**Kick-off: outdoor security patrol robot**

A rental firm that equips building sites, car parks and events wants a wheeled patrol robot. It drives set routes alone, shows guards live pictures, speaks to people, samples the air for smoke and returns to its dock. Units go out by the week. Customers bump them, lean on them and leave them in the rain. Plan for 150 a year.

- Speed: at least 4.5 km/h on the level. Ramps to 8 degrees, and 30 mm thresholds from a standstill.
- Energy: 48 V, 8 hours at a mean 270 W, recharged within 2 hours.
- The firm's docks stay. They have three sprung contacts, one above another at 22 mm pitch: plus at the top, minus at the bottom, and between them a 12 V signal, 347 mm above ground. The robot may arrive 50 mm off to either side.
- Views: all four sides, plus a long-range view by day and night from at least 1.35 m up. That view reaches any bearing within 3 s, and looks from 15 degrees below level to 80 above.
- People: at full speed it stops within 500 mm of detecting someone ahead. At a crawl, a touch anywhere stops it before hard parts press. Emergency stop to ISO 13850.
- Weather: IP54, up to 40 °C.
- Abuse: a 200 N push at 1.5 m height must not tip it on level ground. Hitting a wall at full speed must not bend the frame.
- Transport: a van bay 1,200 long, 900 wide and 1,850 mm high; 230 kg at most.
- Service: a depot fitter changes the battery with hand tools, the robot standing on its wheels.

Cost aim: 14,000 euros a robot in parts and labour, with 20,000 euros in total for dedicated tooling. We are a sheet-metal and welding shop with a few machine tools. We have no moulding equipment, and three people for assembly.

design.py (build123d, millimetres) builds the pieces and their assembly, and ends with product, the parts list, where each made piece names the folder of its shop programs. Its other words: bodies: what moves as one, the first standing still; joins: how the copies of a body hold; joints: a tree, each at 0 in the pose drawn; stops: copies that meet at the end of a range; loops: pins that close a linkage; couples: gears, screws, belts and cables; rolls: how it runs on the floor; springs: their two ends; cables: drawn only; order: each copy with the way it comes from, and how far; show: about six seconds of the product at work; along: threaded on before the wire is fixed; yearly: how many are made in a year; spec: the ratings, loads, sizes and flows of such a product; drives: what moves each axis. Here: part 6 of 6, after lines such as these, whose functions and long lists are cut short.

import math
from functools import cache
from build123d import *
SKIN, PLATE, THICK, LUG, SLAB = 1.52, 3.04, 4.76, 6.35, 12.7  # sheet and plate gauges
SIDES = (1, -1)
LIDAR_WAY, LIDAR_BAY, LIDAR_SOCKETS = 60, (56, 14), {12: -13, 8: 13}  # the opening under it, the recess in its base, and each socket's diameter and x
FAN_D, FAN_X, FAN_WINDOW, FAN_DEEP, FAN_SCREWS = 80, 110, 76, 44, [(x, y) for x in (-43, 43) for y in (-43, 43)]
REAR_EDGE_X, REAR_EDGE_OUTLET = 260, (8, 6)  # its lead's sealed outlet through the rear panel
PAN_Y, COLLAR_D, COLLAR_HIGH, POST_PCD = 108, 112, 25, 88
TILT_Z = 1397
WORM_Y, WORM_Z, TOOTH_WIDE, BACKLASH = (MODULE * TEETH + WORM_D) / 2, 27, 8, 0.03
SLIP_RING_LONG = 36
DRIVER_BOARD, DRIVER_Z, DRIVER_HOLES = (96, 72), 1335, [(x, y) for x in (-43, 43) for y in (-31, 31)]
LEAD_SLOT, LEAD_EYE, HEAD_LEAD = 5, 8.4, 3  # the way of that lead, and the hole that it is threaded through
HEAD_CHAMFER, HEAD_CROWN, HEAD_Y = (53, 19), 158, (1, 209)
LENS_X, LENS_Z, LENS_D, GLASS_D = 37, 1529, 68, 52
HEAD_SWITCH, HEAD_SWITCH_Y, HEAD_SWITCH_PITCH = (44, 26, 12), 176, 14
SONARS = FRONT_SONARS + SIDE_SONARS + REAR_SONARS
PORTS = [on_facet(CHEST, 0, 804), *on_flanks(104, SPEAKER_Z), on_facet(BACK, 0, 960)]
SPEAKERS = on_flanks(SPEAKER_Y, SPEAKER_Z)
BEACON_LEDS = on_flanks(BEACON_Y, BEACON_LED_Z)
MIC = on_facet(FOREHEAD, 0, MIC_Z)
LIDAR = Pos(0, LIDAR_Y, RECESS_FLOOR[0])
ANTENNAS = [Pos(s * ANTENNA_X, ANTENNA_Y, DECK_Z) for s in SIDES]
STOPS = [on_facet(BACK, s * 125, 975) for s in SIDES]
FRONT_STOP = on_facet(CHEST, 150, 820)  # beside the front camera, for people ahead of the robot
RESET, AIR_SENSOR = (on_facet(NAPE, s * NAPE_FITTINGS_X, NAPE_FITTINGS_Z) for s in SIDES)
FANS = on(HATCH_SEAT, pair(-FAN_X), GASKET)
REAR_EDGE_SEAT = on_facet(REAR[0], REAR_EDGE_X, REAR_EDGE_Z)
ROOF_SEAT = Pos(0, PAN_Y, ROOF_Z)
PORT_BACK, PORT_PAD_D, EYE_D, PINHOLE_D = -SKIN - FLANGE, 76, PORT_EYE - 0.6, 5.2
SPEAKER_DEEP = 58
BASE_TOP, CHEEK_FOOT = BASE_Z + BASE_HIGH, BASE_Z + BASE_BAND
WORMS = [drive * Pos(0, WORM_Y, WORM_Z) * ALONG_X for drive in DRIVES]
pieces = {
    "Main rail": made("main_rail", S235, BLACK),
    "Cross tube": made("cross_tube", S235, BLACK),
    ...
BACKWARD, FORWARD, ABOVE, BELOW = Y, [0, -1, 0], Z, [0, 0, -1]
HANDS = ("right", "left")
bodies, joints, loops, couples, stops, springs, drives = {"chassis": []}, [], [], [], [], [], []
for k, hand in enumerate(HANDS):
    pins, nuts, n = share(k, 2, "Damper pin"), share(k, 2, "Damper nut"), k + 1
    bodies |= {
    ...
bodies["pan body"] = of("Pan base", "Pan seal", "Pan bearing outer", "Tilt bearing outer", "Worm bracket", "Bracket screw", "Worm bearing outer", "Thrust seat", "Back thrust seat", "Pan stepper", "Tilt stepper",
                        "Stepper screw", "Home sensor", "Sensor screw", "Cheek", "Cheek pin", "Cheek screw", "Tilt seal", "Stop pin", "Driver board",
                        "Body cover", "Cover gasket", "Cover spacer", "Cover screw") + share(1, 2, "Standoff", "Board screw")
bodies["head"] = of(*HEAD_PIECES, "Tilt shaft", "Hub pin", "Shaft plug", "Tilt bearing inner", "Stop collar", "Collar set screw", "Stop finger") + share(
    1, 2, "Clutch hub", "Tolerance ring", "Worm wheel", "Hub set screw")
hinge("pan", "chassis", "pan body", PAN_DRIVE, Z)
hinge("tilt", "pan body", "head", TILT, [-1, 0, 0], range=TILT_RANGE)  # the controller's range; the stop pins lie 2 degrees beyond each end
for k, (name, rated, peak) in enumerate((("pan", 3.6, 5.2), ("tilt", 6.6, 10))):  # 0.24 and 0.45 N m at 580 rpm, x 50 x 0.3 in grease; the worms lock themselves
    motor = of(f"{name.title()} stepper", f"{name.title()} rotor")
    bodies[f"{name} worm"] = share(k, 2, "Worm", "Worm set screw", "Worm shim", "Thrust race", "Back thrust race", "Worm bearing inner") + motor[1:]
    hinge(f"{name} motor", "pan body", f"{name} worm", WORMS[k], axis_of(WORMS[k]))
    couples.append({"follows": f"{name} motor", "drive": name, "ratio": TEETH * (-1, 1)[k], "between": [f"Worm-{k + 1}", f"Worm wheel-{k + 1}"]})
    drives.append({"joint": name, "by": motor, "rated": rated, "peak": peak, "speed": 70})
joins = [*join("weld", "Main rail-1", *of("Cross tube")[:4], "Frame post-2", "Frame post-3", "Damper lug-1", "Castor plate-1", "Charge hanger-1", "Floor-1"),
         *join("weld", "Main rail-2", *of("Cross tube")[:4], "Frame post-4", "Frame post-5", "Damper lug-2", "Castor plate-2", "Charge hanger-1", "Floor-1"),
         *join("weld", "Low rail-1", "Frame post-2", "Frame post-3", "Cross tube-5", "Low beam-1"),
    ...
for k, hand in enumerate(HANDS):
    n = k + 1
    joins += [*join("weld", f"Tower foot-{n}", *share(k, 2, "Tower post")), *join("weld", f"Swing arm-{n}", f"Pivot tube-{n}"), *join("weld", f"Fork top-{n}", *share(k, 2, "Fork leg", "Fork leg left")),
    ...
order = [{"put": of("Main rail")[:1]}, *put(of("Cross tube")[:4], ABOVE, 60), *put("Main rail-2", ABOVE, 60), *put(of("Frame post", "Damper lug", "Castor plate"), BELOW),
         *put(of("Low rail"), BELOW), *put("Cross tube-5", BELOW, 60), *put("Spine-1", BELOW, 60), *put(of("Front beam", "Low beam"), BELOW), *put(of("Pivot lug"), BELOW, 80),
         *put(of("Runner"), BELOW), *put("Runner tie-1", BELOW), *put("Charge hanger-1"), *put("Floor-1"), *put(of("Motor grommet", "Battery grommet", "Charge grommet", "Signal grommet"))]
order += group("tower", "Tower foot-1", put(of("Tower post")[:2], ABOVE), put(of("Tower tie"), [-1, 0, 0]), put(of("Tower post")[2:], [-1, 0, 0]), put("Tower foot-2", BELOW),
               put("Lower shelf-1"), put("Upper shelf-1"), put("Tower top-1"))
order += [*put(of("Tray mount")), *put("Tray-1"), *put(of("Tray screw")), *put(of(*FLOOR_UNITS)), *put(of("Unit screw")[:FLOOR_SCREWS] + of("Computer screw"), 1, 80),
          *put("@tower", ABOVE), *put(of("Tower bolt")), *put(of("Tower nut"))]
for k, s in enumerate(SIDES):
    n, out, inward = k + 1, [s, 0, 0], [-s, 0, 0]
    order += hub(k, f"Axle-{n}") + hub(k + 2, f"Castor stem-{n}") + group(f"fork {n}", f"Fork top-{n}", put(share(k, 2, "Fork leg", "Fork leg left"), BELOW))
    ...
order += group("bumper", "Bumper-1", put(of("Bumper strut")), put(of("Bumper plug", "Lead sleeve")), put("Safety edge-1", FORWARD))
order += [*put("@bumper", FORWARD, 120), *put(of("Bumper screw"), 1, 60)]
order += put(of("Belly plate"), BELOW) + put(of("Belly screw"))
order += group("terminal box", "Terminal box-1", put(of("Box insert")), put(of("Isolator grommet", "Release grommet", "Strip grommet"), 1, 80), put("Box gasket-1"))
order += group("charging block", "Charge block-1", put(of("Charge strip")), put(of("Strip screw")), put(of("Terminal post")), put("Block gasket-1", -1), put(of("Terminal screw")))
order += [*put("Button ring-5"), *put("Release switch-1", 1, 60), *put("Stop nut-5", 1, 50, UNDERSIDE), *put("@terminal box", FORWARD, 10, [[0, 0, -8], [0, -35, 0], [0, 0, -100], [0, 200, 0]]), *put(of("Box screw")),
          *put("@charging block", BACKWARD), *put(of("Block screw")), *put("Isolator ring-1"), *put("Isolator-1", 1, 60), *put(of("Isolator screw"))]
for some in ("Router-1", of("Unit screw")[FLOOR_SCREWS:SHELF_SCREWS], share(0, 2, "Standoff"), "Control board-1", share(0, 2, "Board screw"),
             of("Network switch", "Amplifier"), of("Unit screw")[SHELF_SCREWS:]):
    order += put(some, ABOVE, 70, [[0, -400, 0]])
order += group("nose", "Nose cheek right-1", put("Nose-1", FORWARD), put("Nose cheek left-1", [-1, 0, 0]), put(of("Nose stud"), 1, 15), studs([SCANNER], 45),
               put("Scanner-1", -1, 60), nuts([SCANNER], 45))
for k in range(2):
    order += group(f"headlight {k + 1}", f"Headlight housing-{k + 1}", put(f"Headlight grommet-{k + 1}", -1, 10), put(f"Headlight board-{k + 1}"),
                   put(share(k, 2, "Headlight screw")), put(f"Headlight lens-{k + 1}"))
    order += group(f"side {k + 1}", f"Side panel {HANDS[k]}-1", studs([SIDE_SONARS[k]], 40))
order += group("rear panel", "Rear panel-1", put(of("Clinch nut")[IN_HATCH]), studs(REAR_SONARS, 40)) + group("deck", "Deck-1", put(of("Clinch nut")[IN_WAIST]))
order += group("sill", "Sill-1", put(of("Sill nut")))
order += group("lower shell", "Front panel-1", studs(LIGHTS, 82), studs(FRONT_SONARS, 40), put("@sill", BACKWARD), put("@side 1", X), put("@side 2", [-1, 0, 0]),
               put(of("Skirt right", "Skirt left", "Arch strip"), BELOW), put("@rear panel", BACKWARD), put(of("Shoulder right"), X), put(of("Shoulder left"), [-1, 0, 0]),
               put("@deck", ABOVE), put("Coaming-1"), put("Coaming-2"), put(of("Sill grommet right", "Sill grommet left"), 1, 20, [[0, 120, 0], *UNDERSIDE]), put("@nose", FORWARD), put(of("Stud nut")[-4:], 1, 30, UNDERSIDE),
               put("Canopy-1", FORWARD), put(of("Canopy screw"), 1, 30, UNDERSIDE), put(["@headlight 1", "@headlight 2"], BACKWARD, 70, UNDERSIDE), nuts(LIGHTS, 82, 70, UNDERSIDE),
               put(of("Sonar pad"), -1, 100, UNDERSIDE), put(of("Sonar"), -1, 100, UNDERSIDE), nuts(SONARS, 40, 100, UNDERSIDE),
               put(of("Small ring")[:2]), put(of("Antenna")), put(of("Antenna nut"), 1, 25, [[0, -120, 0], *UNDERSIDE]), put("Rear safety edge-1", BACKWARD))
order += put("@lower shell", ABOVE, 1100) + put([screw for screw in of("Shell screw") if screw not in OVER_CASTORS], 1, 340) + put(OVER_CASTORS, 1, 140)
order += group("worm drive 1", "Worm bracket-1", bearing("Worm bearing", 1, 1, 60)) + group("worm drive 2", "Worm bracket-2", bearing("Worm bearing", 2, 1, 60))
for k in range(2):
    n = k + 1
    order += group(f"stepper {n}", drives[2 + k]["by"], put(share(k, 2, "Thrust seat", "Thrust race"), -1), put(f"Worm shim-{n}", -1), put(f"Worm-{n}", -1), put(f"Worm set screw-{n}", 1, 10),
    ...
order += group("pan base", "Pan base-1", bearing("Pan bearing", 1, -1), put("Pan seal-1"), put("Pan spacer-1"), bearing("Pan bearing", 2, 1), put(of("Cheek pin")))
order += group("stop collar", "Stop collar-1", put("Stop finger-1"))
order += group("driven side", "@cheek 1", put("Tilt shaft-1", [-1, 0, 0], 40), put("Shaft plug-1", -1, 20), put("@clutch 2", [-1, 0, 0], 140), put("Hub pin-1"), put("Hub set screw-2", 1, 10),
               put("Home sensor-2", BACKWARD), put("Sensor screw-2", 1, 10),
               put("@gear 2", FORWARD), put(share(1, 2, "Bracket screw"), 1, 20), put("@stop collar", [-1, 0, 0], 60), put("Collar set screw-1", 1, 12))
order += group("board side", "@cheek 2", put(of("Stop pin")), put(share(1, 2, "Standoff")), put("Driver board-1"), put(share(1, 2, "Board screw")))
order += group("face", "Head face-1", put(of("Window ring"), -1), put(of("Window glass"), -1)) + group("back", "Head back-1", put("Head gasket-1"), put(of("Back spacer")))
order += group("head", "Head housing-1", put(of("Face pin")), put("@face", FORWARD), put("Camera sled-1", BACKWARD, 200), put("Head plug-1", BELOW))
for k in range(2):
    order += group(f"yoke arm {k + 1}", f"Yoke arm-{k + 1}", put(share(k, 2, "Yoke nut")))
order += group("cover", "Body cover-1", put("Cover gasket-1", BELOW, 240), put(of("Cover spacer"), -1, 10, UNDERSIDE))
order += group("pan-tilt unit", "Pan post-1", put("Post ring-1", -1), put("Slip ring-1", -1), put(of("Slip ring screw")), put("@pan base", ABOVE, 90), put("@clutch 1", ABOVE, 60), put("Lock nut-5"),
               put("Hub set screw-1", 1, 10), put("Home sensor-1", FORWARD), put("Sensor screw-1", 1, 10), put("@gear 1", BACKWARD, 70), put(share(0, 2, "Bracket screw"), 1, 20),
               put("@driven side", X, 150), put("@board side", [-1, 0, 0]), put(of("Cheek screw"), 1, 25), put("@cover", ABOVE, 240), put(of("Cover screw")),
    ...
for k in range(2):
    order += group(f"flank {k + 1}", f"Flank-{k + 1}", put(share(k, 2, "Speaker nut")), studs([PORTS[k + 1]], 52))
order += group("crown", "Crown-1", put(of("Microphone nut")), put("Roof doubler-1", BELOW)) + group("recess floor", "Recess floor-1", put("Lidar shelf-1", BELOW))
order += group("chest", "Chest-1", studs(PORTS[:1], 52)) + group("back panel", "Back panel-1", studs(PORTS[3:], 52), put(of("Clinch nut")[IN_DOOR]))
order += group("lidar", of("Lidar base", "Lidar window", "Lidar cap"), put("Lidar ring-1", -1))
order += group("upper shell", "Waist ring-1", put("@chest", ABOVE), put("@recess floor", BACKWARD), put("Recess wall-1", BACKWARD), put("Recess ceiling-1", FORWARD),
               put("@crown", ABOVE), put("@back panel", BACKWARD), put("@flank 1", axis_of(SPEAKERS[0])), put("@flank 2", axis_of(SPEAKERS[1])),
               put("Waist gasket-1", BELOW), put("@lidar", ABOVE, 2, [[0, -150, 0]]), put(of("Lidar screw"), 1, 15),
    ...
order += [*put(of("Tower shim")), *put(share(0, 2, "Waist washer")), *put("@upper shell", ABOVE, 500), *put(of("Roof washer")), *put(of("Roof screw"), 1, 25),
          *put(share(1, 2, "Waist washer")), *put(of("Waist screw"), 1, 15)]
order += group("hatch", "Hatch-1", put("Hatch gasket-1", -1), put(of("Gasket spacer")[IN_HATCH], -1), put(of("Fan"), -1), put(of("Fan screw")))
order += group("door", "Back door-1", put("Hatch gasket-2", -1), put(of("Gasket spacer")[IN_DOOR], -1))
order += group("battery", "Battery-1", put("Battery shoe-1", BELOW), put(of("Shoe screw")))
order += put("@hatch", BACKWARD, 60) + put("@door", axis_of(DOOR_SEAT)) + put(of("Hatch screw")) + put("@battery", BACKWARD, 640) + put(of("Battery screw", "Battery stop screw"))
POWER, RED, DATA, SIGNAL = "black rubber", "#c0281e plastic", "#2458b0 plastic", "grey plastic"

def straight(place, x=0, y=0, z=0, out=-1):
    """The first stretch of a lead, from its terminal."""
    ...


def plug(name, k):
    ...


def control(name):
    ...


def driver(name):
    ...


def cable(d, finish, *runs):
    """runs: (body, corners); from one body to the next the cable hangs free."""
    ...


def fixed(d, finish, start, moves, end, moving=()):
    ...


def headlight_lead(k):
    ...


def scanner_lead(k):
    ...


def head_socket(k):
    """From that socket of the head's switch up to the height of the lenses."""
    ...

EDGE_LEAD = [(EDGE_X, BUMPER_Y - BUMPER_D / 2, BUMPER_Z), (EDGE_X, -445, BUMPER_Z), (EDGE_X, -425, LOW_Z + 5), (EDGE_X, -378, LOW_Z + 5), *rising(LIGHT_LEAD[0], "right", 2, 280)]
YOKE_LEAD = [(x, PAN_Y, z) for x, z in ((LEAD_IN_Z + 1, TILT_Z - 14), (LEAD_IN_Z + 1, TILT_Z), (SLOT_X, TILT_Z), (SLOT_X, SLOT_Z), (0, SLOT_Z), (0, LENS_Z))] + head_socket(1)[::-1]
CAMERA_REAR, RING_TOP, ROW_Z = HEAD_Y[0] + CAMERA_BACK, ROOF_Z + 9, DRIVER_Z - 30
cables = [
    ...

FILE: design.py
    fixed(3, SIGNAL, straight(RESET, z=-48), "y180 x130 z510 x y z", plug("Safety relay", 7)),
    fixed(4, SIGNAL, plug("Safety relay", 1), "z505 x40 y-205 x y z", plug("Drive contactor", 1)),
    fixed(4, SIGNAL, plug("Safety relay", 2), "z495 y-190 z465 x y z", plug("Servo drive", 8)),
    fixed(3, POWER, EDGE_LEAD, "z490 x y z", plug("Safety relay", 3)),
    fixed(3, POWER, straight(REAR_EDGE_SEAT, z=-REAR_EDGE_OUTLET[1]), "y495 z520 y250 x y z", plug("Safety relay", 11)),
    fixed(4, SIGNAL, plug("Slope switch", 0), "z455 y50 x z495 y z", plug("Safety relay", 6)),
    fixed(4, SIGNAL, straight(STOPS[0], z=-48), "y250 z650 x y z", plug("Safety relay", 5)),
    fixed(4, SIGNAL, straight(STOPS[1], z=-48), "y240 z910 x115 z670 x275 y-205 x y z", plug("Safety relay", 4)),
    fixed(4, SIGNAL, straight(FRONT_STOP, z=-48), "z620 x y z", plug("Safety relay", 13)),
    # 12 V
    fixed(7, POWER, plug("Converter 12 V", 0), "z470 x y z", plug("Fuse block", 0)),
    fixed(4, POWER, plug("Fuse block", 1), "z495 x y z", plug("Navigation computer", 0)),
    fixed(4, POWER, plug("Fuse block", 2), "z505 x-115 y195 z635 x y z", control("supply")),
    fixed(4, POWER, plug("Fuse block", 3), "z450 y190 x-135 z y130 x y", plug("Network switch", 0)),
    fixed(4, POWER, plug("Fuse block", 4), "y130 z405 x-115 y z665 x z", plug("Router", 0)),
    fixed(4, POWER, plug("Fuse block", 5), "z450 y125 x125 y195 z970 x y z", plug("Amplifier", 0)),
    fixed(4, POWER, plug("Fuse block", 6), "z455 y195 x80 y-25 x115 z885 x y z", straight(LIDAR, LIDAR_SOCKETS[8], 0, 1)),
    fixed(4, POWER, plug("Fuse block", 8), "z495 x15 y x z", plug("Video recorder", 0)),
    # Ethernet, CAN, sound and radio
    fixed(5, DATA, plug("Network switch", 1), "z850 y240 x z550 y z", plug("Navigation computer", 1)),
    fixed(5, DATA, plug("Network switch", 2), "z860 x-95 z810 y-25 x-145 z y-355 x y", scanner_lead(1)),
    fixed(5, DATA, plug("Network switch", 3), "z y x", straight(PORTS[2], z=PORT_BACK - 32)),
    fixed(5, DATA, plug("Network switch", 4), "z890 y75 x30 y-20 x y z", straight(LIDAR, LIDAR_SOCKETS[12], 0, 1)),
    fixed(5, DATA, plug("Network switch", 5), "z850 y90 x-35 y-25 z x y", straight(PORTS[0], z=PORT_BACK - 32)),
    fixed(5, DATA, plug("Network switch", 6), "z860 x115 z780 y x z", plug("Router", 1)),
    fixed(5, DATA, plug("Network switch", 7), "z850 y z960 x-30 z995 x z", straight(ROOF_SEAT, 6, 0, -SLIP_RING_LONG)),
    fixed(5, DATA, plug("Network switch", 8), "z850 y115 z x y", straight(PORTS[3], z=PORT_BACK - 32)),
    fixed(5, DATA, plug("Network switch", 9), "z850 y z x", straight(PORTS[1], z=PORT_BACK - 32)),
    fixed(5, DATA, plug("Network switch", 10), "z850 y260 x145 y x z", plug("Video recorder", 1)),
    fixed(4, SIGNAL, plug("Navigation computer", 2), "z505 x10 y-185 z470 x y z", plug("Servo drive", 7)),
    fixed(4, SIGNAL, plug("Navigation computer", 3), "z500 y260 z635 x y z", control("computer")),
    fixed(4, SIGNAL, plug("Video recorder", 2), "z495 y185 x125 z970 x y z", plug("Amplifier", 3)),
    fixed(3, SIGNAL, plug("Amplifier", 2), "z y", straight(MIC, z=-8)),
    fixed(4, POWER, plug("Amplifier", 4), "z980 y z x", straight(SPEAKERS[0], z=-SPEAKER_DEEP)),
    fixed(4, POWER, plug("Router", 3), "z660 x y z", straight(ANTENNAS[0], z=-16)),
    fixed(4, POWER, plug("Amplifier", 1), "z980 y z x", straight(SPEAKERS[1], z=-SPEAKER_DEEP)),

    fixed(4, POWER, plug("Router", 2), "z y255 x y", straight(ANTENNAS[1], z=-16)),
    # from the control board
    fixed(4, POWER, control("headlight 2"), "z635 y130 x75 y-35 x105 z y x", headlight_lead(0)),
    fixed(3, POWER, control("beacon 2"), "z645 y250 x115 z965 y z x", straight(BEACON_LEDS[0], z=-SKIN - 6)),
    fixed(3, POWER, control("fan 2"), "z650 y345 x z y", straight(FANS[0], z=-FAN_DEEP)),
    fixed(4, POWER, control("headlight 1"), "z645 x-95 y-25 z425 x-140 y-60 x-105 y x z", headlight_lead(1)),
    fixed(3, POWER, control("beacon 1"), "z675 x-130 z x-100 y x", straight(BEACON_LEDS[1], z=-SKIN - 6)),
    fixed(3, POWER, control("fan 1"), "z670 y245 x z y", straight(FANS[1], z=-FAN_DEEP)),
    fixed(4, SIGNAL, control("sonar 4"), "z645 y40 x150 y-20 z495 x y-365 z y", straight(SONARS[0], z=-SKIN - 21)),
    fixed(4, SIGNAL, control("sonar 3"), "z655 x-95 y-35 z480 y-310 x z y", straight(SONARS[1], z=-SKIN - 21)),
    fixed(4, SIGNAL, control("sonar 6"), "z645 y240 x145 z y x", straight(SONARS[2], z=-SKIN - 21)),
    fixed(4, SIGNAL, control("sonar 1"), "z635 x-150 y235 z y x", straight(SONARS[3], z=-SKIN - 21)),
    fixed(4, SIGNAL, control("sonar 5"), "z x100 y240 x y", straight(SONARS[4], z=-SKIN - 21)),
    fixed(4, SIGNAL, control("sonar 2"), "z645 y440 z695 x z y", straight(SONARS[5], z=-SKIN - 21)),
    fixed(4, SIGNAL, control("air"), "z650 x125 y175 z985 x50 y x z", straight(AIR_SENSOR, z=-24)),
    fixed(3, SIGNAL, control("pan-tilt"), "z650 x115 y185 z960 x y z", straight(ROOF_SEAT, 0, 7, -SLIP_RING_LONG)),
    fixed(3, SIGNAL, control("docked"), "z635 y250 x y z", plug("Charge contactor", 4)),
    # pan-tilt unit
    cable(4, POWER, ("pan body", [(-1.5, PAN_Y, RING_TOP), (-1.5, PAN_Y, ROW_Z), driver("slip ring")])),
    cable(3, SIGNAL, ("pan body", [straight(WORMS[0], 0, -26, 48)[0], (48, PAN_Y - 29, BASE_TOP + WORM_Z), (48, PAN_Y - 29, ROW_Z), driver("pan motor")])),
    cable(3, SIGNAL, ("pan body", [straight(WORMS[1], 0, -26, 48)[0], (28, PAN_Y + 29, TILT_Z - 48), (28, PAN_Y + 29, ROW_Z), driver("tilt motor")])),
    cable(2, SIGNAL, ("pan body", [(-3, PAN_Y - 25, BASE_TOP + 12), (-3, PAN_Y - 38, BASE_TOP + 12), (-20, PAN_Y - 30, DRIVER_Z + 30), driver("pan sensor")])),
    cable(2, SIGNAL, ("pan body", [(43, PAN_Y + 25, TILT_Z - 3), (43, PAN_Y + 40, TILT_Z - 3), (0, PAN_Y + 30, DRIVER_Z + 30), driver("tilt sensor")])),
    cable(2.5, DATA, ("pan body", [(2.5, PAN_Y, RING_TOP), (2.5, PAN_Y, 1318), (-20, PAN_Y + 16.5, 1340), (-20, PAN_Y + 16.5, DRIVER_Z + 30), driver("ethernet")])),
    cable(HEAD_LEAD, DATA, ("pan body", [driver("cameras"), (-34, PAN_Y, DRIVER_Z + 30), (-34, PAN_Y, 1334), (-30, PAN_Y - 26, 1334)]), ("head", YOKE_LEAD)),
    *[cable(HEAD_LEAD, DATA, ("head", [*head_socket(1 + s), *[(s * LENS_X, y, LENS_Z) for y in (HEAD_Y[0] + HEAD_SWITCH_Y, CAMERA_REAR)]])) for s in SIDES]]

product = {
    "name": "Outdoor security patrol robot",
    "yearly": 150,
    "pieces": pieces, "bodies": bodies, "joins": joins, "joints": joints, "loops": loops, "couples": couples, "stops": stops, "springs": springs,
    "drives": drives, "cables": cables, "order": order,
    "rolls": {"along": FORWARD, "wheels": [[f"{hand} {joint}", f"{name} tyre-{k + 1}"] for joint, name in (("drive", "Drive"), ("castor", "Castor")) for k, hand in enumerate(HANDS)]},
    "show": [{"move": {"roll": 600, "pan": 50}, "seconds": 1.5}, {"light": True, "move": {"pan": -70, "tilt": -18}, "seconds": 1.7},
             {"move": {"roll": 1100, "pan": 110, "tilt": 45}, "seconds": 2.6}, {"move": {"roll": 1300, "pan": 0, "tilt": 0}, "seconds": 1.6}],
    "spec": {"size": [700, 1000, 1600], "grams": 200000, "volts": 48, "watts": 270, "ip": 54, "run_hours": 8},
}
